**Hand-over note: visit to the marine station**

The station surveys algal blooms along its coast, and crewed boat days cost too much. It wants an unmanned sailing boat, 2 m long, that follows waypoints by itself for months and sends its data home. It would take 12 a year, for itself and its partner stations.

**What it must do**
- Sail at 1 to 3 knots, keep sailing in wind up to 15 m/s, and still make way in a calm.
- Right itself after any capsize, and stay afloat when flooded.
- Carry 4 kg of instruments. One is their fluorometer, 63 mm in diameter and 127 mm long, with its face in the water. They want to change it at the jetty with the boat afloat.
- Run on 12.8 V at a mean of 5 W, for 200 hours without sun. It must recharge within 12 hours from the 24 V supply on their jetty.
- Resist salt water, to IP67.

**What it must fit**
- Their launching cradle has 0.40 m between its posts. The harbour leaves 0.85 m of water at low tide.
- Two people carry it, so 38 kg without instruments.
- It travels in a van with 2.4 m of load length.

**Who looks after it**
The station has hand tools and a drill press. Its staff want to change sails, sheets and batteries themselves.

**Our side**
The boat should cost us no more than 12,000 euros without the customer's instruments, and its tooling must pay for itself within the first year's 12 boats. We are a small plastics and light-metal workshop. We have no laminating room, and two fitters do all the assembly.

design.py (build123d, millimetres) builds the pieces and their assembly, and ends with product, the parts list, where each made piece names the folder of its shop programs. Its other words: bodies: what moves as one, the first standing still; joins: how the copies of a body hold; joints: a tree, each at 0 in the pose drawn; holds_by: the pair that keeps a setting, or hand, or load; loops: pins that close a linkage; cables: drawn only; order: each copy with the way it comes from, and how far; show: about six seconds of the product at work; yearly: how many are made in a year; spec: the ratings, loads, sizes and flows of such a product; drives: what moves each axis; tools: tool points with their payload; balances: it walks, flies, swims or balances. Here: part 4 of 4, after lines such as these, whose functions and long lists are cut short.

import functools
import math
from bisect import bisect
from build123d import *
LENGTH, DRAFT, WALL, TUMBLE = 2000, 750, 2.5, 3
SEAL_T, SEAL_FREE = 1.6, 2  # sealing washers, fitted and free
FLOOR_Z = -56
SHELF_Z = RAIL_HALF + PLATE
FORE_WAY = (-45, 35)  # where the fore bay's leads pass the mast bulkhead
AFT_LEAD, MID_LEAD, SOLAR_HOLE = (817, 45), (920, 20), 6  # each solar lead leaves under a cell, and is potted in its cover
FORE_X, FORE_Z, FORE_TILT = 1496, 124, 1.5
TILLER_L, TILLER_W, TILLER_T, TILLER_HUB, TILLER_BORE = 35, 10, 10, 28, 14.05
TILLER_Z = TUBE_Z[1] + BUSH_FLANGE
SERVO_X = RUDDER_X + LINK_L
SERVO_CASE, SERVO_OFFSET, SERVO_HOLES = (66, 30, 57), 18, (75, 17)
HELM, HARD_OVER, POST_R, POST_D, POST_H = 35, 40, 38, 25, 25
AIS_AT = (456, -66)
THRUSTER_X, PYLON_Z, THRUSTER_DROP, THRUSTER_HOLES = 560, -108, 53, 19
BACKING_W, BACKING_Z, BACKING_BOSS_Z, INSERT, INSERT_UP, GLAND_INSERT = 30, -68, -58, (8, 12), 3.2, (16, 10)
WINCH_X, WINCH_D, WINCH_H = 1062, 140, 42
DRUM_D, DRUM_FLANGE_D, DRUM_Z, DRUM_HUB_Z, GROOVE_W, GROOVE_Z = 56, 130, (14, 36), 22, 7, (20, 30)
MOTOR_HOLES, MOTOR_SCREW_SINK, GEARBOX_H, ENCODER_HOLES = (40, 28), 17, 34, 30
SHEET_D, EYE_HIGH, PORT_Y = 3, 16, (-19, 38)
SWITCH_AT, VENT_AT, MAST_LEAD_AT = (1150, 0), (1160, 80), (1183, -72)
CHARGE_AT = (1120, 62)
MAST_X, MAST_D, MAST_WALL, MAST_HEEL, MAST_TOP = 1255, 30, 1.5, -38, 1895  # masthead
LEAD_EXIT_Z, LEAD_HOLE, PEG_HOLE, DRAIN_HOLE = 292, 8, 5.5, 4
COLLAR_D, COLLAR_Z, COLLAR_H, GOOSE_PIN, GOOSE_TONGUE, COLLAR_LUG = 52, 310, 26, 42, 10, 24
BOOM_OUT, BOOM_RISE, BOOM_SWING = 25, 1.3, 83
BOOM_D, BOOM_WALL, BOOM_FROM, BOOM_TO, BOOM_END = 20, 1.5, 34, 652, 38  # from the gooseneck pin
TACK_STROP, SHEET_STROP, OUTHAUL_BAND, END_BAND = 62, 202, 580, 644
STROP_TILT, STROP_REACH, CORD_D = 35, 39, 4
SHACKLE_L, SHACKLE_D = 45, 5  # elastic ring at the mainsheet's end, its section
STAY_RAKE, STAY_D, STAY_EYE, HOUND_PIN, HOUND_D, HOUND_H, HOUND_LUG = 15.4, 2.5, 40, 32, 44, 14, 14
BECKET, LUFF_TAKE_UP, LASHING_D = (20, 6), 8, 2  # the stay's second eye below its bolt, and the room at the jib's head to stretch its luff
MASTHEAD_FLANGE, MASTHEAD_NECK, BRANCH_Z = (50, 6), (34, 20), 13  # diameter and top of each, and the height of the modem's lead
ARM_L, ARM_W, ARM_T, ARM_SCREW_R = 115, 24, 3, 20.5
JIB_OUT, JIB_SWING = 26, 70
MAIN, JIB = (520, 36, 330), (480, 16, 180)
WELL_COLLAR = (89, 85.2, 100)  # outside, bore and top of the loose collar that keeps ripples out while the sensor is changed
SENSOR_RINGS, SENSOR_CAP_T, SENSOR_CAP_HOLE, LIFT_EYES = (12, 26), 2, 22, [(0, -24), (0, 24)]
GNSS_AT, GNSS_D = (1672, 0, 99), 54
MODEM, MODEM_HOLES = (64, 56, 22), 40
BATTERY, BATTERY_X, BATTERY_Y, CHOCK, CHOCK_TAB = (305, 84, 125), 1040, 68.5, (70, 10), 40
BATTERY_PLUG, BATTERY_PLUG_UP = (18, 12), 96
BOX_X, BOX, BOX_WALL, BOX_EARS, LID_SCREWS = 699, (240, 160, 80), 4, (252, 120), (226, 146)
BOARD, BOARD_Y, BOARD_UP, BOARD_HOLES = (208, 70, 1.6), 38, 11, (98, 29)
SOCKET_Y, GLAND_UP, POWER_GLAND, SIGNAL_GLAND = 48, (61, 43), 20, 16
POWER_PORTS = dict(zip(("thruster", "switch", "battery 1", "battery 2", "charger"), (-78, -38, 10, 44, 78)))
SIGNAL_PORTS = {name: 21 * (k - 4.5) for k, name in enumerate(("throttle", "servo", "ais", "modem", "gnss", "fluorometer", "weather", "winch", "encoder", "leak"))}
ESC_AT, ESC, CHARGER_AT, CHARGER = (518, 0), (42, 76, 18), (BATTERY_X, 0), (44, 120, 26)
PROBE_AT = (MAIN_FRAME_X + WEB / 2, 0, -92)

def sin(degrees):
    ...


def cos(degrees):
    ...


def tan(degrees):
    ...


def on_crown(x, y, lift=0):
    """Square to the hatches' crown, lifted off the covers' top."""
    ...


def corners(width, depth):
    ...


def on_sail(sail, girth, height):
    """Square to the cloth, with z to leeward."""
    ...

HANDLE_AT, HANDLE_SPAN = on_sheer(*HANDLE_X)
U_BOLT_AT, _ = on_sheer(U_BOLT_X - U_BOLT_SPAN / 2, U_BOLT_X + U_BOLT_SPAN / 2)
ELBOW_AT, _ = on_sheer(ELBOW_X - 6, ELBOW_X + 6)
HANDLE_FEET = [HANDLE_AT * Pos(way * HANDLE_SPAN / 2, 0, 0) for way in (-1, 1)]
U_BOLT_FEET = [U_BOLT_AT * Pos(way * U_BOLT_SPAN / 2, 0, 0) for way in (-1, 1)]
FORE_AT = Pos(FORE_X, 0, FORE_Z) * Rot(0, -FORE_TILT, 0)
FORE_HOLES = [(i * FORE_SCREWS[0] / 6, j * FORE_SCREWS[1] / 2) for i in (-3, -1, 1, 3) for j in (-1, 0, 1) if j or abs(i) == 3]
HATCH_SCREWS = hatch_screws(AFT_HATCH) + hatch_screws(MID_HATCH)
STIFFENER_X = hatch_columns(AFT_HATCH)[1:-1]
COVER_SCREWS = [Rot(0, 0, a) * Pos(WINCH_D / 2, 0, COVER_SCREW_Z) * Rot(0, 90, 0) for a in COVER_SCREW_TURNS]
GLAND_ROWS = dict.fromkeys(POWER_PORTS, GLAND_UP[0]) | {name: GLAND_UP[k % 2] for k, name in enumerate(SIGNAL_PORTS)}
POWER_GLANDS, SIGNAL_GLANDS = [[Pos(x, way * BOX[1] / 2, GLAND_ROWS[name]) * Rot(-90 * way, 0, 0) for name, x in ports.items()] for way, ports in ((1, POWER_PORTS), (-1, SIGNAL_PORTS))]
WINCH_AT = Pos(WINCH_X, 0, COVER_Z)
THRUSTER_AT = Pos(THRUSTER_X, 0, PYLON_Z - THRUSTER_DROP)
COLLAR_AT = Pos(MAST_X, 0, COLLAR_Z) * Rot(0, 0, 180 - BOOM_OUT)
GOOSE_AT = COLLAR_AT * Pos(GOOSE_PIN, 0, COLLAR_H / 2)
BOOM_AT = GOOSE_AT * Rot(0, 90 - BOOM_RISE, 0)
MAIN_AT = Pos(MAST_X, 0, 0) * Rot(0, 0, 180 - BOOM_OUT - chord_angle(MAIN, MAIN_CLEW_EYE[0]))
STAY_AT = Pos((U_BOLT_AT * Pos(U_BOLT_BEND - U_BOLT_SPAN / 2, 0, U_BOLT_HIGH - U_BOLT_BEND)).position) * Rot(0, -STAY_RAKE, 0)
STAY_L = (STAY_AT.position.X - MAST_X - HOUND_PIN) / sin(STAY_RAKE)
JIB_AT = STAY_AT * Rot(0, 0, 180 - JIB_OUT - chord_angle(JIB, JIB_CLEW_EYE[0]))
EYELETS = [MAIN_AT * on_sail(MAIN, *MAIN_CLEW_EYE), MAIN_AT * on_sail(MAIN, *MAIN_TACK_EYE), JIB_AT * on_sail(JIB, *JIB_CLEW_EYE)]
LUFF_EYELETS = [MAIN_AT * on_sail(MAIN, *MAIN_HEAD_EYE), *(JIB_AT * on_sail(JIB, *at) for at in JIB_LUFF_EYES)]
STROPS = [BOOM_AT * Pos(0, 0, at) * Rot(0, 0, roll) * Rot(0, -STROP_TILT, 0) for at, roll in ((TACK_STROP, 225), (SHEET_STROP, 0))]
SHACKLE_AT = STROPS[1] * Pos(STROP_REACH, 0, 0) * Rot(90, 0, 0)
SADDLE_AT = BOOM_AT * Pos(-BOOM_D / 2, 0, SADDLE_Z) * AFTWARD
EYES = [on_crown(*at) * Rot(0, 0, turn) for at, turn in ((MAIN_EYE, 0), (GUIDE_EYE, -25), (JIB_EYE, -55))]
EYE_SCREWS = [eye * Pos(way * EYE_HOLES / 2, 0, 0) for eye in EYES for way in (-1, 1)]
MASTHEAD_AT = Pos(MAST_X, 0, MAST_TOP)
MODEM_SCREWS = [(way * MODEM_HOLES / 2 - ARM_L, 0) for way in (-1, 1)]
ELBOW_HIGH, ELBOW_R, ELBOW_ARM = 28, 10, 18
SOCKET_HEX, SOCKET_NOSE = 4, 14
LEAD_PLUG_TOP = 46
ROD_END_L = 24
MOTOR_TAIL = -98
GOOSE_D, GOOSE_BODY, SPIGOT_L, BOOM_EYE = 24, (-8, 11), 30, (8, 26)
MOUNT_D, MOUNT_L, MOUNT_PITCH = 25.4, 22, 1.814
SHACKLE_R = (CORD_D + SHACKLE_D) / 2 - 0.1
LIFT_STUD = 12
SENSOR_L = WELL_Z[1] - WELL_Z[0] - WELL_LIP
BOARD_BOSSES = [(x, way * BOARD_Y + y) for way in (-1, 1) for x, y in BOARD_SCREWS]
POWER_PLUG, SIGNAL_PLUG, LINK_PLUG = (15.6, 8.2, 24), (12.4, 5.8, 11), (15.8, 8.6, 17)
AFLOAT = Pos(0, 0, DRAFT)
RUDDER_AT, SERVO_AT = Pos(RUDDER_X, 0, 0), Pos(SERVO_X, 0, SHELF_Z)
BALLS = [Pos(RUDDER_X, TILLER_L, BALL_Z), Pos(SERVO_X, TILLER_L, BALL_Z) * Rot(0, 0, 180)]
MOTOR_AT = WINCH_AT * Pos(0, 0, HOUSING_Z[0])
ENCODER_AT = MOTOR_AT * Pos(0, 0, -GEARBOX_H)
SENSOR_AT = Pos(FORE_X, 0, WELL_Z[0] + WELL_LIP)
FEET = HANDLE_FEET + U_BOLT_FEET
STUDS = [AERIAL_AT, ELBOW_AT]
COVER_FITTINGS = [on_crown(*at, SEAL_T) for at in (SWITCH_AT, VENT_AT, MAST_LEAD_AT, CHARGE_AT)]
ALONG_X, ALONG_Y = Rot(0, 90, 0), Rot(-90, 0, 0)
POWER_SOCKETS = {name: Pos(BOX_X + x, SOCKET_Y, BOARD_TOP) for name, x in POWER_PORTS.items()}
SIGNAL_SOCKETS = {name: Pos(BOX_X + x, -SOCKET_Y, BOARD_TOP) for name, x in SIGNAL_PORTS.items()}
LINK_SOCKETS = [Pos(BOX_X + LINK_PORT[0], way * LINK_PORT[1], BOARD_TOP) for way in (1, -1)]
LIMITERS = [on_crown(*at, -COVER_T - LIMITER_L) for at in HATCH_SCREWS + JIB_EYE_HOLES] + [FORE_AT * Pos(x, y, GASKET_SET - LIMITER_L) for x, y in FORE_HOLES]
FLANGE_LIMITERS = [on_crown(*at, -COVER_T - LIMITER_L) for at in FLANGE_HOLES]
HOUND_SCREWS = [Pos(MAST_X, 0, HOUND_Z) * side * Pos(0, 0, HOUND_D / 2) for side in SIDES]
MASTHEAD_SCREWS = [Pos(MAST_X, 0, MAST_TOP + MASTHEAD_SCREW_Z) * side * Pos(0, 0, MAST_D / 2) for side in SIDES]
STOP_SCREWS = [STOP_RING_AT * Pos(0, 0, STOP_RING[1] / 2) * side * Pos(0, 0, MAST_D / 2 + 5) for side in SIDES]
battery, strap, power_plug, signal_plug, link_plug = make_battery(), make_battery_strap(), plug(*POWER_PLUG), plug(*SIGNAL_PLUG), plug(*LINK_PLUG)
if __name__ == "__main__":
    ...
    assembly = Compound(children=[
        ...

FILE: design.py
        *[AFLOAT * at * signal_plug for at in (POWER_SOCKETS["switch"], *SIGNAL_SOCKETS.values())],  # Signal plug
        *[AFLOAT * at * link_plug for at in LINK_SOCKETS],  # Link plug
    ])


# ======================================================================== Product

ORANGE, SAIL, WHITE, STEEL = "#f03808 plastic", "#ff4a08 fabric", "white paint", "stainless steel"
X, Y, Z = [1, 0, 0], [0, 1, 0], [0, 0, 1]
AFT, STARBOARD, BELOW = [-1, 0, 0], [0, -1, 0], [0, 0, -1]


def made(folder, material, finish, **more):
    return {"folder": folder, "material": material, "finish": finish, **more}


def bought(name, material, finish, grams, **more):
    return {"bought": name, "material": material, "finish": finish, "grams": grams, **more}


def standard(name):
    """Fasteners are A4 stainless throughout."""
    return {"bought": name, "material": "stainless steel 316", "finish": STEEL}


def thread(male, d, pitch, start, end):
    return {"male": male, "d": d, "pitch": pitch, "from": list(start), "to": list(end)}


def sealing_screw(d, length, grams, head="socket cap"):
    """For every screw whose hole would pass a seal by. A nylon patch locks it: a liquid lock would craze the ASA and ABS."""
    name = f"sealing {head} screw M{d} x {length}, A4, O-ring under the head, nylon patch"
    return bought(name, "stainless steel 316", STEEL, grams, threads=[thread(True, d, {4: 0.7, 5: 0.8, 8: 1.25}[d], (0, 0, 0), (0, 0, -length))])


def copies(name, count, first=1):
    return [f"{name}-{k}" for k in range(first, first + count)]


def spot(place, *at):
    """A point of a place, or of the hull, in the product's frame."""
    point = (AFLOAT * place * Pos(*at) if at else AFLOAT * place).position
    return [round(v, 3) for v in point]


def axis_of(place, way=1):
    return [round(way * v, 5) for v in Plane(place).z_dir]


def put(names, way=None, travel=30):
    step = {"put": [names] if isinstance(names, str) else list(names)}
    return step | {"from": way, "travel": travel} if way else step


def one_by_one(name, places, way=1, travel=30, first=1):
    return [put(copy, axis_of(place, way), travel) for copy, place in zip(copies(name, len(places), first), places)]


def in_place(names, how="tied"):
    return [{"put": [name], "in_place": how} for name in names]


def group(name, *steps):
    return {"group": name, "steps": list(steps)}


def joined(how, first, *others):
    return [[f"{first}-1" if first[-1].isalpha() else first, f"{other}-1" if other[-1].isalpha() else other, how] for other in others]


def lead(d, finish, *points, body="hull", end_body=None):
    """A cable along straight runs, with a bend of over three diameters at each corner."""
    points = [Vector(p.position if isinstance(p, Location) else p) for p in points]
    ways = [(b - a).normalized() for a, b in zip(points, points[1:])]
    marks = [(points[0], ways[0])]
    for point, before, after in zip(points[1:], ways, ways[1:]):
        cut = 3.3 * d * tan(before.get_angle(after) / 2)
        marks += [(point - before * cut, before), (point + after * cut, after)] if cut > 0.5 else [(point, after)]
    marks.append((points[-1], ways[-1]))
    through = [[body, spot(Pos(point)), [round(v, 4) for v in way]] for point, way in marks]
    through[-1][0] = end_body or body
    return {"d": d, "finish": finish, "through": through}


def from_box(port, d, lane, *points):
    """From a port's plug up, out through its gland, and along the hull's side at y = lane."""
    power = port in POWER_PORTS
    x, y, z = (POWER_SOCKETS if power else SIGNAL_SOCKETS)[port].position
    high = (POWER_PLUG if power and port != "switch" else SIGNAL_PLUG)[2]
    level = FLOOR_Z + GLAND_ROWS[port]
    return lead(d, "red rubber" if d == 6 else "black rubber", (x, y, z + high), (x, y, level), (x, lane, level), (points[0], lane, level), *points[1:])


def luff_lashing(eyelet, eye):
    """Both parts of a lashing, from an eyelet in the jib's luff to an eye so far up the stay."""
    return [lead(LASHING_D, "white fabric", eyelet, eyelet * Pos(0, 0, way * 8), STAY_AT * Pos(0, way * 9, eye), STAY_AT * Pos(0, 0, eye), body="jib", end_body="hull") for way in (1, -1)]


ESC_TOP, CHARGER_TOP, GLAND_Z = FLOOR_Z + ESC[2], FLOOR_Z + CHARGER[2], FLOOR_Z + GLAND_UP[0]
MOTOR_END = (MOTOR_AT * Pos(MOTOR_TAIL, 0, -GEARBOX_H / 2)).position
PACK_X, PACK_Z = BATTERY_X - BATTERY[0] / 2 - BATTERY_PLUG[1], FLOOR_Z + BATTERY_PLUG_UP
FRAME_Y, FRAME_Z = FORE_WAY
SENSOR_PLUG_Z = MASTHEAD_NECK[1] + MOUNT_L + 4
ELBOW_TOP = ELBOW_AT * Pos(0, 0, SEAL_T + ELBOW_HIGH)
GROOVE_R = (DRUM_D + SHEET_D) / 2

THRUSTER = "ducted thruster 100 mm, flooded brushless outrunner 12 V 200 W, 36 N thrust"
GEAR_MOTOR = "worm gear motor 12 V 25 W, gearbox 290:1, self-locking, suppressed, double shaft with cross hole"
SERVO = "sealed brushless servo 12 V 6.5 N m, steel gearbox 300:1, magnetic output encoder"
BEARING = "sealed ball bearing 6801-2RS, 12 x 21 x 5, stainless"
ENCLOSURE = "polycarbonate enclosure 240 x 160 x 88, IP67, with lid seal"
EYELET, SMALL_EYELET = "sail eyelet 12 with ring, stainless", "sail eyelet 6 with ring, stainless"
ROD_END = "rod end M4 female, stainless, polymer lined"
AERIAL = "VHF and AIS whip aerial 1 m on a stud base"
BULKHEADS = ["Stern bulkhead", "Main bulkhead", "Mast bulkhead", "Bow bulkhead"]
AFT_BEARERS, FORE_BEARERS = ["Aft bearer", "Thruster bearer", "Box bearer"], ["Battery bearer", "Keel bearer"]
SEAM_STRAPS, DOUBLERS = ["Stern seam strap", "Stem seam strap"], ["Rudder doubler", "Well doubler"]
PANEL_THREADS = [thread(True, 12, 1.5, (0, 0, 0), (0, 0, -11)), thread(True, 12, 1, (0, 0, SOCKET_HEX), (0, 0, SOCKET_NOSE))]
COUPLING_THREAD = [thread(False, 12, 1, (0, 0, 6), (0, 0, SOCKET_NOSE))]
FOAMS = {"Stern buoyancy foam": 148, "Fore buoyancy foam": 320, "Bow buoyancy foam": 199}
MAIN_TRIMS = ["Main leech tape", "Main clew patch", "Main tack patch", "Main seam tape", "Main foot tape"]
JIB_TRIMS = ["Jib leech tape", "Jib clew patch", "Jib tack patch", "Jib foot tape"]
MAIN_WINDWARD, JIB_WINDWARD = axis_of(MAIN_AT * on_sail(MAIN, MAIN[2], 0), -1), axis_of(JIB_AT * on_sail(JIB, JIB[2], 0), -1)
CROWN_SCREWS = [on_crown(*at) for at in HATCH_SCREWS]
HALF = len(HATCH_SCREWS) // 2

product = {
    "name": "Autonomous sailing surface drone, 2 m sailboat",
    "yearly": 12,
    "balances": True,
    "pieces": {
        "Hull bottom": made("bottom", "ASA", "black paint"),
        "Deck": made("deck", "ASA", ORANGE),
        **{name: made(name.lower().replace(" ", "_"), "ABS", "grey plastic")
           for name in ("Joint rail", *SEAM_STRAPS, *BULKHEADS, "Stern rib", *AFT_BEARERS, *FORE_BEARERS, "Aft floor", "Battery floor", "Battery chock", "Steering shelf", "Fore shelf",
                        "Compass shelf")},
        **{name: bought("two-part polyurethane pouring resin, sets as rigid closed-cell foam of 32 kg/m3", "resin", "#e8dca8 plastic", grams) for name, grams in FOAMS.items()},
        "Buoyancy plank": bought("closed-cell cross-linked polyethylene foam plank 470 x 85 x 55, 30 kg/m3", "foam", "white plastic", 65),
        **{name: made(name.lower().replace(" ", "_"), "PA12", "white plastic") for name in DOUBLERS},
        **{f"{at} hatch ring": made(f"{at.lower()}_ring", "aluminium 5052-H32", "aluminium") for at in ("Aft", "Mid", "Fore")},
        **{f"{at} hatch gasket": made(f"{at.lower()}_gasket", "foam", "white rubber") for at in ("Aft", "Mid", "Fore")},
        **{f"{at} hatch cover": made(f"{at.lower()}_cover", "aluminium 5052-H32", WHITE) for at in ("Aft", "Mid", "Fore")},
        "Gasket spacer": bought("spacer ring 4.3 x 7 x 6, A4", "stainless steel 316", STEEL, 1.1),
        "Flange spacer": bought("spacer ring 6.4 x 10 x 6, A4", "stainless steel 316", STEEL, 2.2),
        "Hatch stiffener": made("stiffener", "aluminium 6061-T6", "aluminium"),
        "Eye backing bar": made("eye_backing", "aluminium 6061-T6", "aluminium"),
        "Aft solar array": bought("flexible solar laminate 20 W 12 V, cut cells", "PET", "#1c2a66 plastic", 170),
        "Mid solar array": bought("flexible solar laminate 15 W 12 V, cut cells", "PET", "#1c2a66 plastic", 125),
        "Lead potting": bought("polyurethane potting compound", "rubber", "black rubber", 2),
        "Stern handle": made("stern_handle", "stainless steel 316", STEEL),
        "Foot collar": made("foot_collar", "stainless steel 316", STEEL),
        "Bow U bolt": made("u_bolt", "stainless steel 316", STEEL),
        **{f"{at} backing pad": made(f"{at.lower()}_pad", "PA12", "white plastic") for at in ("Stern", "Bow")},
        "Foot seal": bought("EPDM sealing washer 6 x 14 x 2", "rubber EPDM", "black rubber", 0.3),
        "Keel bolt seal": {"bought": "ORING 10x2", "material": "rubber EPDM"},
        **{name: bought("EPDM sealing washer 12 x 20 x 2", "rubber EPDM", "black rubber", 0.4) for name in ("Stud seal", "Cover seal", "Gland seal")},
        "Aerial gasket": bought("EPDM sealing washer 12 x 40 x 2", "rubber EPDM", "black rubber", 2.6),
        "Aerial base": bought(AERIAL, "ASA", "white plastic", 70, threads=[thread(True, 12, 1.5, (0, 0, 0), (0, 0, -14))]),
        "Whip aerial": bought(AERIAL, "stainless steel 316", STEEL, 39),
        "Aerial elbow gland": bought("elbow cable gland M12 x 1.5, IP68", "PA6", "white plastic", 8, threads=[thread(True, 12, 1.5, (0, 0, 0), (0, 0, -14))]),
        "Sheet eye": bought("bullseye fairlead 12 on a two-hole foot, polished", "stainless steel 316", "dark grey paint", 20),
        "Stop switch": bought("sealed two-pole rotary switch, off, stop and run, 12 V 5 A, M12 x 1.5 with flats, IP68", "aluminium 6061-T6", "#1848c8 paint", 16,
                              threads=[thread(True, 12, 1.5, (0, 0, 0), (0, 0, -12))]),
        "Membrane vent": bought("membrane vent M12 x 1.5, IP68", "PA6", "black plastic", 3, threads=[thread(True, 12, 1.5, (0, 0, 0), (0, 0, -10))]),
        "Mast lead socket": bought("panel socket M12 A-coded, 8 poles, 2 A, with flats, IP68", "stainless steel 316", "black paint", 16, threads=PANEL_THREADS),
        "Mast lead plug": bought("field-wireable plug M12 A-coded, 8 poles, 2 A, IP68", "PA6", "black plastic", 14, threads=COUPLING_THREAD),
        "Charging socket": bought("panel socket M12 T-coded, 24 V 12 A, with flats, IP68", "stainless steel 316", STEEL, 16, threads=PANEL_THREADS),
        "Socket cap": bought("sealing cap for an M12 socket, IP68", "PA6", "black plastic", 2, threads=COUPLING_THREAD),
        "Thruster gland": {"bought": "GLAND M12", "finish": "black plastic"},
        **{name: bought(f"split cable gland M{d} x 1.5 with its gasket, IP67", "PC", "black plastic", grams, threads=[thread(True, d, 1.5, (0, 0, 0), (0, 0, -8))])
           for name, d, grams in (("Power gland", POWER_GLAND, 10), ("Signal gland", SIGNAL_GLAND, 7))},

        "Keel box": made("keel_box", "ABS", "grey plastic"),
        "Keel fin": made("keel_fin", "aluminium 6061-T6", "black paint"),
        "Keel bedding resin": bought("filled epoxy casting resin", "resin", "grey plastic", 56),
        "Ballast bulb": made("ballast_bulb", "cast iron", "black paint"),
        "Keel anode": bought("zinc button anode 36 x 14", "zinc", "zinc steel", 70),
        "Keel bolt washer": bought("large washer ISO 7093 M8, 8.4 x 24 x 2, A4", "stainless steel 316", STEEL, 6),

        "Rudder tube": made("rudder_tube", "ABS", "grey plastic"),
        "Rudder bush": made("rudder_bush", "acetal (POM)", "black plastic"),
        "Rudder lip seal": bought("shaft seal 14 x 22 x 4, NBR", "rubber NBR", "black rubber", 2),
        "Rudder stock": made("rudder_stock", "stainless steel 316", STEEL),
        "Rudder blade": made("rudder_blade", "PA12", "black paint"),
        "Tiller": made("tiller", "aluminium 6061-T6", "aluminium"),
        "Stop post": made("stop_post", "ABS", "grey plastic"),
        "Rudder servo": bought(SERVO, "aluminium 6061-T6", "black paint", 195),
        "Servo horn": bought(SERVO, "aluminium 6061-T6", "red paint", 15, threads=[
            thread(False, 4, 0.7, (0, TILLER_L, TILLER_Z + TILLER_T - SHELF_Z), (0, TILLER_L, TILLER_Z + 2 - SHELF_Z))]),
        "Rod end": bought(ROD_END, "stainless steel 316", STEEL, 8, threads=[thread(False, 4, 0.7, (ROD_END_L, 0, 0), (ROD_END_L - 12, 0, 0))]),
        "Rod end ball": bought(ROD_END, "stainless steel 316", STEEL, 2.5),

        "Thruster pylon": made("pylon", "PA12", "black paint"),
        "Backing block": made("backing_block", "PA12", WHITE),
        "Pylon insert": bought("bonding insert M5, 8 x 12, knurled, A4", "stainless steel 316", STEEL, 3, threads=[thread(False, 5, 0.8, (0, 0, 0), (0, 0, INSERT[1]))]),
        "Gland insert": bought("bonding insert M12 x 1.5, 16 x 10, knurled, A4", "stainless steel 316", STEEL, 7, threads=[
            thread(False, 12, 1.5, (0, 0, 0), (0, 0, GLAND_INSERT[1]))]),
        "Thruster nozzle": bought(THRUSTER, "PC", "black plastic", 150, threads=[
            thread(False, 3, 0.5, (x, y, THRUSTER_DROP), (x, y, THRUSTER_DROP - 8)) for x, y in corners(THRUSTER_HOLES, THRUSTER_HOLES)]),
        "Thruster stator": bought(THRUSTER, "PC", "black plastic", 170),
        "Propeller": bought(THRUSTER, "PC", "#2060c0 plastic", 105),

        "Winch base": made("winch_base", "aluminium 6061-T6", "aluminium"),
        "Housing O ring": {"bought": "ORING 29x2", "material": "rubber EPDM"},
        "Winch housing": made("winch_housing", "aluminium 6061-T6", "aluminium"),
        "Bearing outer ring": bought(BEARING, "stainless steel 420", STEEL, 4),
        "Bearing inner ring": bought(BEARING, "stainless steel 420", STEEL, 2),
        "Bearing spacer": made("bearing_spacer", "aluminium 6061-T6", "aluminium"),
        "Winch lip seal": bought("double lip shaft seal 12 x 22 x 7, NBR", "rubber NBR", "black rubber", 3),
        "Winch spindle": made("spindle", "stainless steel 316", STEEL),
        "Winch drum": made("drum", "acetal (POM)", "black plastic"),
        "Sheet turn": bought("polyethylene braid cord 3 mm", "fabric", "white fabric", 1, flexible=True),
        "Winch cover": made("winch_cover", "PA12", WHITE),
        "Winch gear motor": bought(GEAR_MOTOR, "zinc", "zinc steel", 330, threads=[
            *(thread(False, 4, 0.7, (x, y, 0), (x, y, -8)) for x, y in corners(*MOTOR_HOLES)),
            *(thread(False, 3, 0.5, (way * ENCODER_HOLES / 2, 0, -GEARBOX_H), (way * ENCODER_HOLES / 2, 0, 8 - GEARBOX_H)) for way in (-1, 1))]),
        "Gear motor shaft": bought(GEAR_MOTOR, "stainless steel 304", STEEL, 40),
        "Winch encoder": bought("magnetic multi-turn absolute encoder 12 bit 5 V, PWM output", "PBT-GF30", "black plastic", 12),

        "Mast socket": made("mast_socket", "ABS", "grey plastic"),
        "Mast O ring": {"bought": "ORING 35x2", "material": "rubber EPDM"},
        "Mast flange": made("mast_flange", "aluminium 6061-T6", WHITE),
        "Mast": made("mast", "aluminium 6061-T6", "aluminium"),
        "Mast foot": made("mast_foot", "aluminium 6061-T6", WHITE),
        "Mast liner": made("mast_liner", "aluminium 6061-T6", "aluminium"),
        "Mast bung": made("mast_bung", "ABS", "grey plastic"),
        "Lead grommet": bought("EPDM sleeve grommet for a hole of 8 and a cable of 5", "rubber EPDM", "black rubber", 0.3),
        "Stop ring": made("stop_ring", "aluminium 6061-T6", WHITE),
        "Hound": made("hound", "aluminium 6061-T6", "aluminium"),
        "Masthead": made("masthead", "aluminium 6061-T6", "aluminium"),
        "Modem arm": made("modem_arm", "aluminium 5052-H32", "aluminium"),
        "Weather sensor": bought("ultrasonic weather sensor with GNSS receiver 12 V 1.1 W, 1-14 UNS mount", "ASA", "white plastic", 300, threads=[
            thread(False, MOUNT_D, MOUNT_PITCH, (0, 0, 0), (0, 0, MOUNT_L + 4))]),
        "Forestay": bought("stainless wire stay 2.5 mm 1 x 19 with swaged eyes, one with a becket", "stainless steel 316", STEEL, 70),
        "Tack lashing": bought("spliced polyethylene cord loop 4 mm", "fabric", "white fabric", 1, flexible=True),
        "Boom collar": made("boom_collar", "acetal (POM)", "white plastic"),
        "Gooseneck": made("gooseneck", "aluminium 6061-T6", "black anodised aluminium"),
        "Boom": made("boom", "aluminium 6061-T6", "#d8dce8 paint"),
        "Boom end": made("boom_end", "aluminium 6061-T6", "aluminium"),
        "Boom strop": bought("spliced polyester cord strop 4 mm", "fabric", "black fabric", 2, flexible=True),
        "Strop saddle": bought("eye strap 30 x 8 with curved feet for a spar of 20", "stainless steel 316", "black paint", 3),
        "Sheet shackle": bought("endless round-cord ring 27 x 5, polyether polyurethane 85 Shore A", "rubber PU", "black rubber", 2, flexible=True),
        "Clew lashing": bought("spliced polyester cord loop 4 mm", "fabric", "black fabric", 2, flexible=True),
        "Boom whipping": bought("polyester cord 4 mm", "fabric", "black fabric", 3, flexible=True),
        "Mainsail": made("mainsail", "fabric", SAIL),
        "Luff sleeve": made("luff_sleeve", "fabric", SAIL),
        "Main leech tape": made("main_leech_tape", "fabric", SAIL),
        "Main clew patch": made("main_clew_patch", "fabric", SAIL),
        "Main tack patch": made("main_tack_patch", "fabric", SAIL),
        "Main seam tape": made("main_seam_tape", "fabric", SAIL),
        "Main foot tape": made("main_foot_tape", "fabric", SAIL),
        "Jib": made("jib", "fabric", SAIL),
        "Jib luff pocket": made("luff_pocket", "fabric", SAIL),
        "Jib leech tape": made("jib_leech_tape", "fabric", SAIL),
        "Jib clew patch": made("jib_clew_patch", "fabric", SAIL),
        "Jib tack patch": made("jib_tack_patch", "fabric", SAIL),
        "Jib foot tape": made("jib_foot_tape", "fabric", SAIL),
        "Eyelet": bought(EYELET, "stainless steel 316", STEEL, 1.5),
        "Eyelet ring": bought(EYELET, "stainless steel 316", STEEL, 1),
        "Luff eyelet": bought(SMALL_EYELET, "stainless steel 316", STEEL, 0.8),
        "Luff eyelet ring": bought(SMALL_EYELET, "stainless steel 316", STEEL, 0.6),
        "Head ring": made("head_ring", "acetal (POM)", "white plastic"),
        "Head lashing": bought("polyethylene braid cord 3 mm", "fabric", "white fabric", 1, flexible=True),

        "Sensor well": made("sensor_well", "ABS", "black plastic"),
        "Collar O ring": {"bought": "ORING 80x3", "material": "rubber EPDM"},
        "Well collar": made("well_collar", "ABS", "black plastic"),
        "Sensor cap": made("sensor_cap", "aluminium 5052-H32", "aluminium"),
        "Fluorometer": bought("three-channel fluorometer 12 V 0.6 W, 63 x 127", "acetal (POM)", "black plastic", 400, threads=[
            thread(False, 6, 1, (x, y, SENSOR_L), (x, y, SENSOR_L - LIFT_STUD)) for x, y in LIFT_EYES]),
        "Sensor eye bolt": bought("eye bolt M6 x 12, eye 16, A4", "stainless steel 316", STEEL, 23, threads=[thread(True, 6, 1, (0, 0, 0), (0, 0, -LIFT_STUD))]),
        "Sensor O ring": {"bought": "ORING 58x3", "material": "rubber EPDM"},
        "GNSS compass": bought("GNSS receiver with compass and attitude sensor 5 V 0.3 W", "ABS", "black plastic", 40),
        "Modem": bought("sealed satellite, cellular and wireless modem 12 V 2.5 W with patch aerial, RS-232, IP67", "ASA", "white plastic", 120, threads=[
            thread(False, 4, 0.7, (x + ARM_L, y, 0), (x + ARM_L, y, 8)) for x, y in MODEM_SCREWS]),
        "AIS receiver": bought("AIS receiver 5 V 0.2 W, potted", "ABS", "blue plastic", 60),
        "Thruster controller": bought("brushless motor controller 12 V 30 A, potted, with heat sink", "aluminium 6061-T6", "black paint", 85),
        "Solar charger": bought("MPPT charger 12 V 10 A for LiFePO4, solar and 24 V inputs, potted", "aluminium 6061-T6", "dark grey paint", 220),
        "Leak probe": bought("leak probe 3.3 V", "ABS", "blue plastic", 3),
        "Battery": bought("LiFePO4 battery 12.8 V 50 Ah with protection board (BMS), fuse, thermistor and sealed plug", "ABS", "#2a4a9a plastic", 4800),
        "Battery strap": bought("webbing strap 25 mm with cam buckle", "fabric", "black fabric", 25, flexible=True),
        "Electronics box": bought(ENCLOSURE, "PC", "light grey plastic", 400, threads=[
            *(thread(False, 3, 0.5, (x, y, BOARD_UP), (x, y, BOARD_UP - 8)) for x, y in BOARD_BOSSES),
            *(thread(False, 4, 0.7, (x, y, BOX[2]), (x, y, BOX[2] - 12)) for x, y in corners(*LID_SCREWS)),
            *(thread(False, d, 1.5, at.position, (at * Pos(0, 0, -BOX_WALL)).position) for d, places in ((POWER_GLAND, POWER_GLANDS), (SIGNAL_GLAND, SIGNAL_GLANDS)) for at in places)]),
        "Box lid": bought("clear lid of the " + ENCLOSURE, "PC", "clear", 155),
        "Power board": made("power_board", "FR4", "green"),
        "Control board": made("control_board", "FR4", "green"),
        "Power plug": bought("XT60 board socket with plug, 30 A", "PA6", "yellow plastic", 7),
        "Signal plug": bought("JST XH 4-pin board socket with plug, 3 A", "PA6", "white plastic", 1),
        "Link plug": bought("JST VH 4-pin board socket with plug, 10 A", "PA6", "white plastic", 2.5),

        **{name: standard("ISO4762 M3x8") for name in ("Encoder screw", "Sensor cap screw", "Board screw")},
        **{name: standard("ISO4762 M4x16") for name in ("Post screw", "Link screw, thread lock", "Motor screw, thread lock", "Lid screw")},
        **{name: sealing_screw(4, 16, 2.1) for name in ("Fore hatch screw", "Housing screw")},
        "Hatch screw": sealing_screw(4, 14, 2),
        "Stiffener screw, nylon patch": sealing_screw(4, 8, 1.5),
        "Eye screw": sealing_screw(4, 20, 2.5),
        "Flange screw": sealing_screw(5, 25, 4.8),
        "Keel bolt, nylon patch": sealing_screw(8, 40, 21),
        "Winch bolt": sealing_screw(5, 20, 3.4, "button head"),
        **{name: standard("TAPPING 2.9x9.5") for name in ("Servo screw", "Unit screw", "Saddle screw")},
        **{name: standard("ISO7040 M5") for name in ("Winch nut", "Gooseneck nut")},
        **{name: standard("ISO4035 M12x1.5") for name in ("Stud nut", "Cover nut")},
        **{name: standard(size) for name, size in {
            "Thruster screw": "ISO4762 M3x16", "Stay bolt": "ISO4762 M4x20", "Gooseneck bolt": "ISO4762 M5x35", "Pylon bolt, nylon patch": "ISO4762 M5x25",
            "Winch cover screw": "ISO7380 M3x10", "Tiller set screw, thread lock": "ISO4026 M6x8", "Mast peg, thread lock": "ISO4026 M5x12", "Link rod": "ROD M4x70",
            "Blade pin": "ISO2338 4x20", "Spindle pin": "ISO2338 3x20", "Drum pin": "ISO2338 5x32", "Drum clip": "DIN6799 10",
            "Link nut": "ISO4035 M4", "Stay nut": "ISO10511 M4", "Foot washer": "ISO7089 M6", "Mast screw, thread lock": "ISO7380 M5x10", "Stop ring screw, thread lock": "ISO4026 M4x5",
            "Foot lock nut": "ISO7040 M6", "Arm screw, nylon patch": "ISO4762 M4x10", "Ballast bolt, thread lock": "ISO4762 M6x25", "Anode screw": "ISO4762 M6x20"}.items()},
    },
    "bodies": {
        "hull": ["Hull bottom-1"],
        "rudder": ["Rudder stock-1", "Rudder blade-1", *copies("Blade pin", 2), "Tiller-1", "Tiller set screw, thread lock-1", "Rod end ball-1", "Link screw, thread lock-1"],
        "horn": ["Servo horn-1", "Rod end ball-2", "Link screw, thread lock-2"],
        "link": ["Link rod-1", *copies("Rod end", 2), *copies("Link nut", 2)],
        "drum": ["Winch spindle-1", "Gear motor shaft-1", "Spindle pin-1", "Drum pin-1", "Winch drum-1", "Drum clip-1", *copies("Bearing inner ring", 2), "Bearing spacer-1", *copies("Sheet turn", 2)],
        "propeller": ["Propeller-1"],
        "boom": ["Boom collar-1", "Gooseneck-1", "Gooseneck bolt-1", "Gooseneck nut-1", "Boom-1", "Boom end-1", "Clew lashing-1", *copies("Boom strop", 2), *copies("Boom whipping", 3),
                 "Strop saddle-1", *copies("Saddle screw", 2), "Sheet shackle-1", "Mainsail-1", "Luff sleeve-1", *(f"{name}-1" for name in MAIN_TRIMS), *copies("Eyelet", 2), *copies("Eyelet ring", 2),
                 "Luff eyelet-1", "Luff eyelet ring-1", "Head lashing-1", "Head ring-1"],
        "jib": ["Jib luff pocket-1", "Jib-1", *(f"{name}-1" for name in JIB_TRIMS), "Eyelet-3", "Eyelet ring-3", *copies("Luff eyelet", 2, 2), *copies("Luff eyelet ring", 2, 2)],
    },
    "joins": [
        *joined("glue", "Hull bottom", "Deck", *copies("Joint rail", 2), *SEAM_STRAPS, *BULKHEADS, "Stern rib", *AFT_BEARERS, *FORE_BEARERS),
        *joined("glue", "Hull bottom", "Keel box", "Rudder tube", "Sensor well", "Backing block", *DOUBLERS, "Aft floor", "Battery floor"),
        *joined("glue", "Rudder doubler", "Rudder tube"),
        *joined("glue", "Well doubler", "Sensor well"),
        *joined("glue", "Backing block", *copies("Pylon insert", 2), "Gland insert", "Thruster bearer"),
        *joined("glue", "Deck", *copies("Joint rail", 2), *SEAM_STRAPS, *BULKHEADS, "Stern rib", "Aft hatch ring", "Mid hatch ring", "Fore hatch ring", "Mast socket"),
        *joined("glue", "Deck", "Stern backing pad", "Bow backing pad", "Steering shelf", "Fore shelf"),
        *joined("glue", "Aft floor", *AFT_BEARERS, "Main bulkhead"),
        *joined("glue", "Battery floor", "Main bulkhead", "Mast bulkhead", *FORE_BEARERS, "Keel box", *copies("Battery chock", 4)),
        *[join for rail in copies("Joint rail", 2) for join in joined("glue", rail, *BULKHEADS, "Stern rib", *SEAM_STRAPS)],
        *joined("glue", "Keel box", "Keel bearer", "Mast bulkhead", "Mast socket", "Keel bedding resin"),
        *joined("glue", "Keel fin", "Ballast bulb"),
        *joined("weld", "Stern handle", *copies("Foot collar", 2)),
        *joined("weld", "Bow U bolt", *copies("Foot collar", 2, 3)),
        *joined("glue", "Steering shelf", "Stern bulkhead", *copies("Joint rail", 2), "Rudder tube", *copies("Stop post", 2)),
        *joined("glue", "Fore shelf", "Bow bulkhead", *copies("Joint rail", 2), "Sensor well"),
        *joined("glue", "Compass shelf", "Bow bulkhead", "GNSS compass"),
        *joined("glue", "Main bulkhead", "Leak probe"),  # probe and compass are on foam tape that peels off
        *joined("glue", "Hull bottom", *FOAMS),
        *joined("glue", "Aft hatch cover", *copies("Buoyancy plank", 2)),
        *joined("glue", "Mast bulkhead", "Mid hatch ring"),
        *joined("glue", "Aft hatch cover", "Aft solar array", "Lead potting-1", "Hatch stiffener"),  # the stiffener is bedded in sealant, which backs up its screws' O-rings
        *joined("glue", "Mid hatch cover", "Mid solar array", "Lead potting-2", "Winch base", "Mast flange"),  # base and flange are bedded in sealant, and lift with the cover
        *joined("glue", "Mid hatch cover", *copies("Sheet eye", 3), "Eye backing bar"),  # each is bedded in sealant, and screwed down hard
        *joined("press", "Rudder tube", *copies("Rudder bush", 2), "Rudder lip seal"),
        *joined("press", "Collar O ring", "Sensor well", "Well collar"),  # the squeezed ring grips the collar, which pulls off by hand
        *joined("glue", "Rudder stock", "Rudder blade"),
        *joined("press", "Rudder stock", *copies("Blade pin", 2)),
        # Medium-strength retaining compound on the bare, activated bore; it cures with the motor's screws tight, so the bearings carry no end load, and a press draws them out
        *joined("glue", "Winch housing", *copies("Bearing outer ring", 2)),
        *joined("press", "Winch housing", "Winch lip seal"),
        *joined("press", "Winch spindle", *copies("Bearing inner ring", 2), "Spindle pin", "Drum pin"),
        *joined("linked", "Winch drum", *copies("Sheet turn", 2)),
        *joined("glue", "Mast", "Mast foot", "Mast liner", "Mast bung"),
        *joined("press", "Mast foot", "Lead grommet"),
        *joined("press", "Masthead", "Lead grommet-2"),
        *joined("tie", "Tack lashing", "Bow U bolt", "Forestay"),
        *joined("glue", "Boom", "Gooseneck", "Boom end"),
        *joined("tie", "Boom", "Clew lashing", *copies("Boom strop", 2), *copies("Boom whipping", 3)),
        *joined("tie", "Clew lashing", "Eyelet"),
        *joined("tie", "Sheet shackle", "Boom strop-2"),
        *joined("tie", "Head lashing", "Luff eyelet", "Head ring"),
        *joined("crimp", "Luff sleeve", "Luff eyelet"),
        *joined("crimp", "Jib luff pocket", *copies("Luff eyelet", 2, 2)),
        *joined("sew", "Mainsail", "Luff sleeve", *MAIN_TRIMS),
        *joined("sew", "Jib", "Jib luff pocket", *JIB_TRIMS),
        *[[f"Battery strap-{k}", f"Battery-{(k + 1) // 2}", "tie"] for k in range(1, 5)],
        *joined("tie", "Battery floor", *copies("Battery strap", 4)),
        # Each socket is soldered in and its plug pulls out; the pair is drawn as one
        *joined("solder", "Power board", *copies("Power plug", 4), "Signal plug-1", "Link plug-1"),
        *joined("solder", "Control board", *copies("Signal plug", 10, 2), "Link plug-2"),
    ],

    "joints": [
        {"name": "rudder", "type": "hinge", "on": "hull", "moves": "rudder", "at": spot(RUDDER_AT), "axis": Z, "range": [-HELM, HELM]},
        {"name": "servo", "type": "hinge", "on": "hull", "moves": "horn", "at": spot(SERVO_AT, 0, 0, 12), "axis": Z},
        # Both rod ends are ball joints, which only turn about the upright here
        {"name": "link", "type": "hinge", "on": "horn", "moves": "link", "at": spot(BALLS[1]), "axis": Z},
        # The winch's limits are the controller's: 265 of line, from boom 6 and jib 17 degrees off the centreline to their full swing
        {"name": "winch", "type": "hinge", "on": "hull", "moves": "drum", "at": spot(WINCH_AT), "axis": Z, "range": [-437, 78]},
        {"name": "propeller", "type": "hinge", "on": "hull", "moves": "propeller", "at": spot(THRUSTER_AT), "axis": X},
        # The wind swings boom and jib out until their sheets are taut
        {"name": "boom", "type": "hinge", "on": "hull", "moves": "boom", "at": spot(COLLAR_AT, 0, 0, COLLAR_H / 2), "axis": Z,
         "range": [BOOM_OUT - BOOM_SWING, BOOM_OUT + BOOM_SWING], "holds_by": "load"},
        {"name": "jib", "type": "hinge", "on": "hull", "moves": "jib", "at": spot(STAY_AT, 0, 0, STAY_L / 2), "axis": axis_of(STAY_AT),
         "range": [JIB_OUT - JIB_SWING, JIB_OUT + JIB_SWING], "holds_by": "load"},
    ],
    "loops": [{"between": ["link", "rudder"], "at": spot(BALLS[0]), "axis": Z}],
    "drives": [
        {"joint": "rudder", "by": ["Rudder servo-1", "Servo horn-1"], "rated": 3, "peak": 6.5, "speed": 60},
        {"joint": "winch", "by": ["Winch gear motor-1", "Gear motor shaft-1"], "rated": 4, "peak": 7, "speed": 60},
        {"joint": "propeller", "by": ["Thruster stator-1", "Propeller-1"], "rated": 0.25, "peak": 0.45, "speed": 18000},
    ],
    "tools": [{"on": "Fluorometer-1", "at": spot(SENSOR_AT), "payload_kg": 4}],
    # Rails
    #   Battery, 12.8 V, 30 A: two packs, each with its protection board, to the power board. The charger feeds it through a 15 A fuse,
    #     from both solar arrays (3 A) or from a 24 V supply ashore (10 A) at the capped deck socket, whose pins are dead at sea.
    #   Drive, 12.8 V, 25 A: from the battery rail through relay K1, whose coil runs through the deck switch (closed at run only) and a transistor that the controller holds on.
    #     Thruster: 18 A through its own 25 A fuse, plug and 1.5 mm2 silicone cores to the thruster controller; its throttle line comes from the control board.
    #     Winch gear motor: 3 A from the control board's bridge. Rudder servo: 3 A through its own resettable fuse, and its pulse line, in one cable.
    #     Both go by the link's 0.75 mm2 drive core, fused at 7.5 A.
    #   Logic, 12.8 V, 2 A: through a 3 A fuse, the deck switch (open at off) and the link's logic core. It feeds both converters,
    #     and through resettable fuses the modem (0.5 A), the weather sensor and the fluorometer (0.3 A each). Modem and weather sensor share the mast's eight-core lead.
    #   5 V, 1 A: winch encoder, GNSS compass and AIS receiver, each through its own 0.1 A current limiter and four-core cable.
    #   3.3 V, 1 A, from a converter of its own: the controller. Only the leak probe takes it out of the box, through 1 kilohm.
    # Each lead has a sealed plug at its unit, ties along the rails, and a spare bight where a hatch lifts; only the packs' and the mast's plugs are drawn
    "cables": [
        from_box("battery 1", 6, 139, 790, (832, 125, 56), (832, BATTERY_Y, PACK_Z), (PACK_X, BATTERY_Y, PACK_Z)),
        from_box("battery 2", 6, 131, 850, (850, 0, PACK_Z), (850, -BATTERY_Y, PACK_Z), (PACK_X, -BATTERY_Y, PACK_Z)),
        from_box("charger", 6, 123, 836, (836, 12, -5), (995, 12, -5), (995, 12, CHARGER_TOP)),
        from_box("switch", 6, 146, 866, (866, 21, 20), (SWITCH_AT[0], 21, 20), (*SWITCH_AT, 60), COVER_FITTINGS[0] * Pos(0, 0, -22)),
        from_box("thruster", 6, 123, ESC_AT[0], (ESC_AT[0], 26, GLAND_Z), (ESC_AT[0], 26, ESC_TOP)),
        from_box("throttle", 4, -116, ESC_AT[0], (ESC_AT[0], -26, GLAND_Z), (ESC_AT[0], -26, ESC_TOP)),
        lead(6, "black rubber", (*ESC_AT, ESC_TOP), (*ESC_AT, -15), (THRUSTER_X, 0, -15), (THRUSTER_X, 0, PYLON_Z)),
        from_box("servo", 4, -122, 540, (480, -105, -15), (480, 0, -15), (SERVO_X + SERVO_OFFSET + SERVO_CASE[0] / 2, 0, -15)),
        from_box("ais", 4, -128, 570, (520, AIS_AT[1], 25), (AIS_AT[0] + 21, AIS_AT[1], 25)),
        lead(3, "white rubber", ELBOW_TOP * Pos(-31, 0, 0), ELBOW_TOP, ELBOW_AT * Pos(0, 0, -40), (390, AIS_AT[1], 25), (AIS_AT[0] - 21, AIS_AT[1], 25)),
        from_box("leak", 4, -115, 836, (836, 0, -28), (885, 0, -28), (885, *PROBE_AT[1:]), (PROBE_AT[0] + 8, *PROBE_AT[1:])),
        from_box("encoder", 4, -120, 843, (843, -8, GLAND_Z), (1035, -8, GLAND_Z), (WINCH_X, 0, 15), ENCODER_AT * Pos(0, 0, -14)),
        from_box("winch", 5, -125.5, 864, (864, -18, -13), (915, -18, -13), (930, -8, MOTOR_END.Z), MOTOR_END),
        from_box("weather", 5, -131.5, 1030, (1085, -121, 76), (1130, -105, 82), COVER_FITTINGS[2] * Pos(0, 2.2, -32), COVER_FITTINGS[2] * Pos(0, 2.2, -11)),
        from_box("modem", 4, -147, 980, (1040, -147, 55), (1125, -115, 80), COVER_FITTINGS[2] * Pos(0, -3.4, -35), COVER_FITTINGS[2] * Pos(0, -2.8, -11)),
        lead(5, "black rubber", COVER_FITTINGS[2] * Pos(0, 0, LEAD_PLUG_TOP), COVER_FITTINGS[2] * Pos(0, 0, 62), (1138, -52, 238), (1172, -18, 272), (MAST_X - 36, 0, LEAD_EXIT_Z),
             (MAST_X + 7.5, 0, LEAD_EXIT_Z), (MAST_X + 7.5, 0, 500), (MAST_X + 5.2, 0, 800), MASTHEAD_AT * Pos(5.2, 0, SENSOR_PLUG_Z)),
        # The modem's four cores branch off at the weather sensor's plug
        lead(4, "black rubber", *(MASTHEAD_AT * Pos(x, 0, z) for x, z in ((0.7, SENSOR_PLUG_Z), (0.7, BRANCH_Z), (MODEM[0] / 2 - ARM_L, BRANCH_Z)))),
        from_box("fluorometer", 4, -137, 1060, (1205, -124, FRAME_Z), (1300, FRAME_Y + 3, FRAME_Z), (1365, FRAME_Y + 3, FRAME_Z), (1420, -30, WELL_COLLAR[2] + 6), (FORE_X, 0, WELL_COLLAR[2] + 6),
                 SENSOR_AT * Pos(0, 0, SENSOR_L + 16)),
        from_box("gnss", 4, -142, 1060, (1205, -132, FRAME_Z), (1300, FRAME_Y - 5, FRAME_Z), (1560, FRAME_Y - 5, FRAME_Z), (1620, -42, 55), (GNSS_AT[0], -42, 55),
                 Pos(GNSS_AT) * Pos(0, -42, 5), Pos(GNSS_AT) * Pos(0, -GNSS_D / 2, 5)),
        lead(4, "black rubber", *(at * Pos(0, 0, z) for at, z in zip(LINK_SOCKETS[:1] * 2 + LINK_SOCKETS[1:] * 2, (LINK_PLUG[2], 45, 45, LINK_PLUG[2])))),
        lead(4, "black rubber", on_crown(*AFT_LEAD), on_crown(*AFT_LEAD, -40), (890, 3, 60), (1010, 3, 15), (1010, 3, CHARGER_TOP)),
        lead(4, "black rubber", on_crown(*MID_LEAD), on_crown(*MID_LEAD, -60), (1025, 12, 15), (1025, 12, CHARGER_TOP)),
        lead(5, "red rubber", COVER_FITTINGS[3] * Pos(0, 0, -11), COVER_FITTINGS[3] * Pos(0, 0, -32), (CHARGE_AT[0], 10, 86), (CHARGE_AT[0], 10, 10), (1085, 10, -5), (1085, 10, CHARGER_TOP)),
        # Sheets: both leave the drum the same way round, so that it hauls or eases both
        lead(SHEET_D, "white fabric", WINCH_AT * Pos(-GROOVE_R * sin(10), -GROOVE_R * cos(10), GROOVE_Z[0]), EYES[0] * Pos(-10, 3, EYE_HIGH - 1.5), EYES[0] * Pos(-10, 6, EYE_HIGH + 18),
             SHACKLE_AT * Pos(SHACKLE_L - SHACKLE_R + SHACKLE_D / 2, 0, 0), end_body="boom"),
        lead(SHEET_D, "white fabric", WINCH_AT * Pos(-GROOVE_R * sin(8), GROOVE_R * cos(8), GROOVE_Z[1]), WINCH_AT * Pos(WINCH_D / 2, PORT_Y[1] + 1, GROOVE_Z[1] - 1),
             EYES[1] * Pos(0, 0, EYE_HIGH), EYES[2] * Pos(10, 0, EYE_HIGH - 1.5), EYES[2] * Pos(10, 6, EYE_HIGH + 18), EYELETS[2], end_body="jib"),
        # The mainsail's tack line and outhaul, and the jib's tack and head lashings
        lead(SHEET_D, "black fabric", STROPS[0] * Pos(STROP_REACH + CORD_D / 2, 0, 0), EYELETS[1], body="boom"),
        lead(SHEET_D, "black fabric", EYELETS[0] * Pos(3.5, 0, 0), EYELETS[0] * Pos(3.5, 0, 12), BOOM_AT * Pos(-14, -8, OUTHAUL_BAND), BOOM_AT * Pos(-11, -12, END_BAND),
             BOOM_AT * Pos(0, -22, BOOM_TO + BOOM_EYE[1]), BOOM_AT * Pos(0, 0, BOOM_TO + BOOM_EYE[1]), body="boom"),
        *luff_lashing(LUFF_EYELETS[1] * Pos(0, -1.5, 0), STAY_EYE + 2.8),
        *luff_lashing(LUFF_EYELETS[2] * Pos(0, 1.5, 0), STAY_L - BECKET[0] - 1.8),
    ],
    "order": [
        put("Hull bottom-1"),
        group("backing block", put("Backing block-1"), put(copies("Pylon insert", 2), BELOW), put("Gland insert-1", Z), put("Gland seal-1", Z), put("Thruster gland-1", Z)),
        put("@backing block", Z, 120), put([f"{name}-1" for name in DOUBLERS + SEAM_STRAPS], Z, 120),
        group("steering shelf", put("Steering shelf-1"), put(copies("Stop post", 2), Z), put(copies("Post screw", 2), BELOW)),
        group("aft floor", put("Aft floor-1"), put([f"{name}-1" for name in AFT_BEARERS], BELOW)),
        group("battery floor", put("Battery floor-1"), put([f"{name}-1" for name in FORE_BEARERS], BELOW), put("Keel box-1", Z, 100), put(copies("Battery chock", 4), Z)),
        group("skeleton", put("Main bulkhead-1"), put("@aft floor", AFT), put("@battery floor", X), put("Mast bulkhead-1", X), put("Joint rail-1", Y, 120),
              put(["Stern bulkhead-1", "Stern rib-1", "Bow bulkhead-1"], STARBOARD, 200), put("Joint rail-2", STARBOARD, 200),
              {"put": ["@steering shelf"], "path": [[8, 0, 0], [0, 0, 150]]}, {"put": ["Fore shelf-1"], "path": [[-8, 0, 0], [0, 0, 150]]}, put("Compass shelf-1", X)),
        put("@skeleton", Z, 130),
        group("rudder tube", put("Rudder tube-1"), put("Rudder bush-1", BELOW), put("Rudder lip seal-1", Z), put("Rudder bush-2", Z)),
        put("@rudder tube", Z, 110),
        put("Sensor well-1", Z, 140), put("Collar O ring-1", Z),
        group("rudder", put("Rudder stock-1"), put("Rudder blade-1", BELOW, 90), put(copies("Blade pin", 2), Y)),
        put("@rudder", BELOW, 130),
        put("Tiller-1", Z), put("Tiller set screw, thread lock-1", X, 15),
        put(["Rudder servo-1", "Servo horn-1"], Z, 60), put(copies("Servo screw", 4), Z),
        group("link", put("Link rod-1"), put("Link nut-1", AFT), put("Link nut-2", X), put(["Rod end-1", "Rod end ball-1"], AFT), put(["Rod end-2", "Rod end ball-2"], X)),
        put("@link", Z), put(copies("Link screw, thread lock", 2), Z),
        group("thruster", put(["Thruster nozzle-1", "Thruster stator-1", "Propeller-1"]), put("Thruster pylon-1", Z), put(copies("Thruster screw", 4), Z, 40)),
        put("@thruster", BELOW, 40), put(copies("Pylon bolt, nylon patch", 2), BELOW, 50),
        put(["AIS receiver-1", "Thruster controller-1", "Solar charger-1", "GNSS compass-1"], Z, 100), put(copies("Unit screw", 6), Z),
        {"put": ["Leak probe-1"], "path": [[25, 0, 0], [0, 0, 120]]},
        group("handle", put("Stern handle-1"), *one_by_one("Foot collar", HANDLE_FEET, -1), *one_by_one("Foot seal", HANDLE_FEET, -1)),
        group("U bolt", put("Bow U bolt-1"), *one_by_one("Foot collar", U_BOLT_FEET, -1, first=3), *one_by_one("Foot seal", U_BOLT_FEET, -1, first=3)),
        group("deck", put("Deck-1"), put(["Aft hatch ring-1", "Mid hatch ring-1", "Fore hatch ring-1"], BELOW, 130),
              put("Stern backing pad-1", axis_of(HANDLE_AT, -1)), put("Bow backing pad-1", axis_of(U_BOLT_AT, -1)),
              put("@handle", axis_of(HANDLE_AT)), put("@U bolt", axis_of(U_BOLT_AT)), *one_by_one("Foot washer", FEET, -1), *one_by_one("Foot lock nut", FEET, -1),
              put("Aerial gasket-1", Z), put("Stud seal-1", axis_of(ELBOW_AT)), put(["Aerial base-1", "Whip aerial-1"], Z), put("Aerial elbow gland-1", axis_of(ELBOW_AT), 20),
              *one_by_one("Stud seal", STUDS, -1, first=2), *one_by_one("Stud nut", STUDS, -1)),
        put("@deck", Z, 150), *in_place([f"{name}-1" for name in FOAMS], "poured"),
        group("keel", put("Keel fin-1"), put("Ballast bulb-1", BELOW, 40), put(copies("Ballast bolt, thread lock", 2), BELOW, 60), put("Keel anode-1", Z, 20), put("Anode screw-1", Z)),
        put("@keel", BELOW, 70), put(copies("Keel bolt seal", 2), Z, 170), put("Keel bolt washer-1", Z, 170),
        {"put": ["Keel bolt washer-2"], "path": [[0, 0, 20], [0, 45, 0], [-130, 0, 0], [0, 0, 150]]},
        put(copies("Keel bolt, nylon patch", 2), Z, 210), *in_place(["Keel bedding resin-1"], "poured"), put("Mast socket-1", Z, 170),
        put(copies("Battery", 2), Z, 200), *in_place(copies("Battery strap", 4)),
        group("power board", put("Power board-1"), put([*copies("Power plug", 4), "Signal plug-1", "Link plug-1"], Z)),
        group("control board", put("Control board-1"), put([*copies("Signal plug", 10, 2), "Link plug-2"], Z)),
        group("electronics", put("Electronics box-1"), {"put": ["@power board"], "path": [[0, 0, 2], [0, -10, 0], [0, 0, 90]]},
              {"put": ["@control board"], "from": Z, "travel": 90}, put(copies("Board screw", 12), Z, 90),
              put(copies("Power gland", len(POWER_PORTS)), Y), put(copies("Signal gland", len(SIGNAL_PORTS)), STARBOARD)),
        put("@electronics", Z, 200), put(copies("Unit screw", 4, 7), Z),
        put("Box lid-1", Z, 120), put(copies("Lid screw", 4), Z),
        group("fluorometer", put("Fluorometer-1"), *[put(name, BELOW, 40) for name in copies("Sensor O ring", 2)[::-1]],
              put("Sensor cap-1", Z), put(copies("Sensor eye bolt", 2), Z)),
        put("Well collar-1", Z, 120), put("@fluorometer", Z, 240), put(copies("Sensor cap screw", 3), Z, 90),
        put(["Aft hatch gasket-1", "Mid hatch gasket-1", "Fore hatch gasket-1"], Z), *one_by_one("Gasket spacer", LIMITERS, travel=10),
        *one_by_one("Flange spacer", FLANGE_LIMITERS, travel=10),
        put("Fore hatch cover-1", Z), put(copies("Fore hatch screw", len(FORE_HOLES)), axis_of(FORE_AT)),
        group("aft hatch", put("Aft hatch cover-1"), put("Aft solar array-1", Z), *in_place(["Lead potting-1"], "poured"),
              put("Hatch stiffener-1", BELOW), put(copies("Stiffener screw, nylon patch", len(STIFFENER_X)), Z), put(copies("Buoyancy plank", 2), BELOW)),
        put("@aft hatch", Z, 40), *one_by_one("Hatch screw", CROWN_SCREWS[:HALF]),
        # A sleeve on each inner ring presses the bearings onto the bare spindle, so that no force passes through balls or motor
        group("spindle", put("Winch spindle-1"), put(["Bearing outer ring-1", "Bearing inner ring-1"], Z, 50), put("Bearing spacer-1", Z, 45),
              put(["Bearing outer ring-2", "Bearing inner ring-2"], Z, 35)),
        group("gear motor", put(["Winch gear motor-1", "Gear motor shaft-1"]), put("@spindle", Z), put("Spindle pin-1", Y),
              put("Winch encoder-1", BELOW), put(copies("Encoder screw", 2), BELOW)),
        group("winch drive", put("Winch housing-1"), put("@gear motor", BELOW, 70), put(copies("Motor screw, thread lock", 4), Z, 40),
              put("Winch lip seal-1", Z), put("Housing O ring-1", Z)),
        group("mid hatch", put("Mid hatch cover-1"), put("Mid solar array-1", Z), *in_place(["Lead potting-2"], "poured"), put("Winch base-1", Z),
              put("Eye backing bar-1", BELOW), put(copies("Winch bolt", 2), Z), put("Winch nut-1", BELOW),
              put("@winch drive", BELOW, 50), put(copies("Housing screw", 4), Z),
              put("Drum pin-1", Y, 40), put("Winch drum-1", Z), {"put": ["Drum clip-1"], "path": [[-14, 0, 0], [0, 0, 20]]},
              *in_place(copies("Sheet turn", 2), "wound"), put("Winch cover-1", Z, 50), *one_by_one("Winch cover screw", COVER_SCREWS, travel=12),
              *one_by_one("Sheet eye", EYES), put(copies("Eye screw", 2), Z), *one_by_one("Cover seal", COVER_FITTINGS),
              *[put(name, axis_of(at)) for name, at in zip(("Stop switch-1", "Membrane vent-1", "Mast lead socket-1", "Charging socket-1"), COVER_FITTINGS)],
              *one_by_one("Cover nut", COVER_FITTINGS, -1, 20), put("Socket cap-1", axis_of(COVER_FITTINGS[3]))),
        put("@mid hatch", Z, 100), *one_by_one("Hatch screw", CROWN_SCREWS[HALF:], first=HALF + 1), *one_by_one("Eye screw", EYE_SCREWS[2:], first=3),
        group("mast flange", put("Mast flange-1"), put("Mast O ring-1", BELOW, 15)),
        put("@mast flange", Z), put(copies("Flange screw", 4), Z),
        group("boom", put("Boom-1"), put("Gooseneck-1", axis_of(BOOM_AT, -1), 40), put("Boom end-1", axis_of(BOOM_AT)), *in_place(copies("Boom whipping", 3), "wound"),
              put("Strop saddle-1", axis_of(SADDLE_AT)), put(copies("Saddle screw", 2), axis_of(SADDLE_AT))),
        group("masthead", put("Masthead-1"), put("Lead grommet-2", AFT, 12), put("Modem arm-1", BELOW), put("Modem-1", Z), put(copies("Arm screw, nylon patch", 5), BELOW)),
        group("mainsail", put("Mainsail-1"), put([f"{name}-1" for name in MAIN_TRIMS], MAIN_WINDWARD), put("Luff sleeve-1", Z, 1400),
              *[step for k in (1, 2) for step in (put(f"Eyelet-{k}", axis_of(EYELETS[k - 1], -1)), put(f"Eyelet ring-{k}", axis_of(EYELETS[k - 1])))],
              put("Luff eyelet-1", axis_of(LUFF_EYELETS[0], -1)), put("Luff eyelet ring-1", axis_of(LUFF_EYELETS[0]))),
        group("rig", put("Mast-1"), put("Mast liner-1", BELOW, 910), put("Mast bung-1", BELOW, 190), put("Mast foot-1", BELOW, 360), put("Lead grommet-1", AFT, 12),
              put("Boom collar-1", Z, 1600), put("Stop ring-1", Z, 1600), *one_by_one("Stop ring screw, thread lock", STOP_SCREWS, travel=10),
              put("@mainsail", Z, 1600), put("Hound-1", Z, 170), put("Head ring-1", Z, 170), put("@masthead", Z),
              *one_by_one("Mast screw, thread lock", HOUND_SCREWS + MASTHEAD_SCREWS, travel=15), put("Weather sensor-1", Z),
              put("@boom", BELOW, 40), put("Gooseneck bolt-1", axis_of(GOOSE_AT * ALONG_Y, -1), 40), put("Gooseneck nut-1", axis_of(GOOSE_AT * ALONG_Y)),
              *in_place(["Head lashing-1", "Clew lashing-1", *copies("Boom strop", 2), "Sheet shackle-1"])),
        put("@rig", Z, 200), put("Mast peg, thread lock-1", Y, 15), put("Mast lead plug-1", axis_of(COVER_FITTINGS[2]), 15),
        # The pocket is folded round the stay and sewn shut
        group("jib", put("Forestay-1"), *in_place(["Jib luff pocket-1"], "wound"), put("Jib-1", axis_of(JIB_AT * ALONG_X)), put([f"{name}-1" for name in JIB_TRIMS], JIB_WINDWARD),
              put("Eyelet-3", axis_of(EYELETS[2], -1)), put("Eyelet ring-3", axis_of(EYELETS[2])),
              *one_by_one("Luff eyelet", LUFF_EYELETS[1:], -1, first=2), *one_by_one("Luff eyelet ring", LUFF_EYELETS[1:], first=2)),
        put("@jib", X, 30), put("Stay bolt-1", Y), put("Stay nut-1", STARBOARD), *in_place(["Tack lashing-1"]),
    ],
    "show": [
        {"move": {"rudder": -20, "winch": -350, "boom": -45, "jib": -35}, "seconds": 2},
        {"move": {"rudder": 30, "winch": 35, "boom": 7, "jib": 4, "propeller": 1440}, "seconds": 2},
        {"move": {"rudder": 0, "winch": -70, "boom": 60, "jib": 59, "propeller": 3600}, "seconds": 1.5},
        {"move": {"rudder": -25, "winch": 0, "boom": 0, "jib": 0, "propeller": 5040}, "seconds": 1.5},
    ],
    "spec": {"size": [LENGTH, None, None], "grams": 38000, "volts": 12.8, "watts": 5, "ip": 67, "run_hours": 200, "use": "outdoor, wet, salt water"},
}
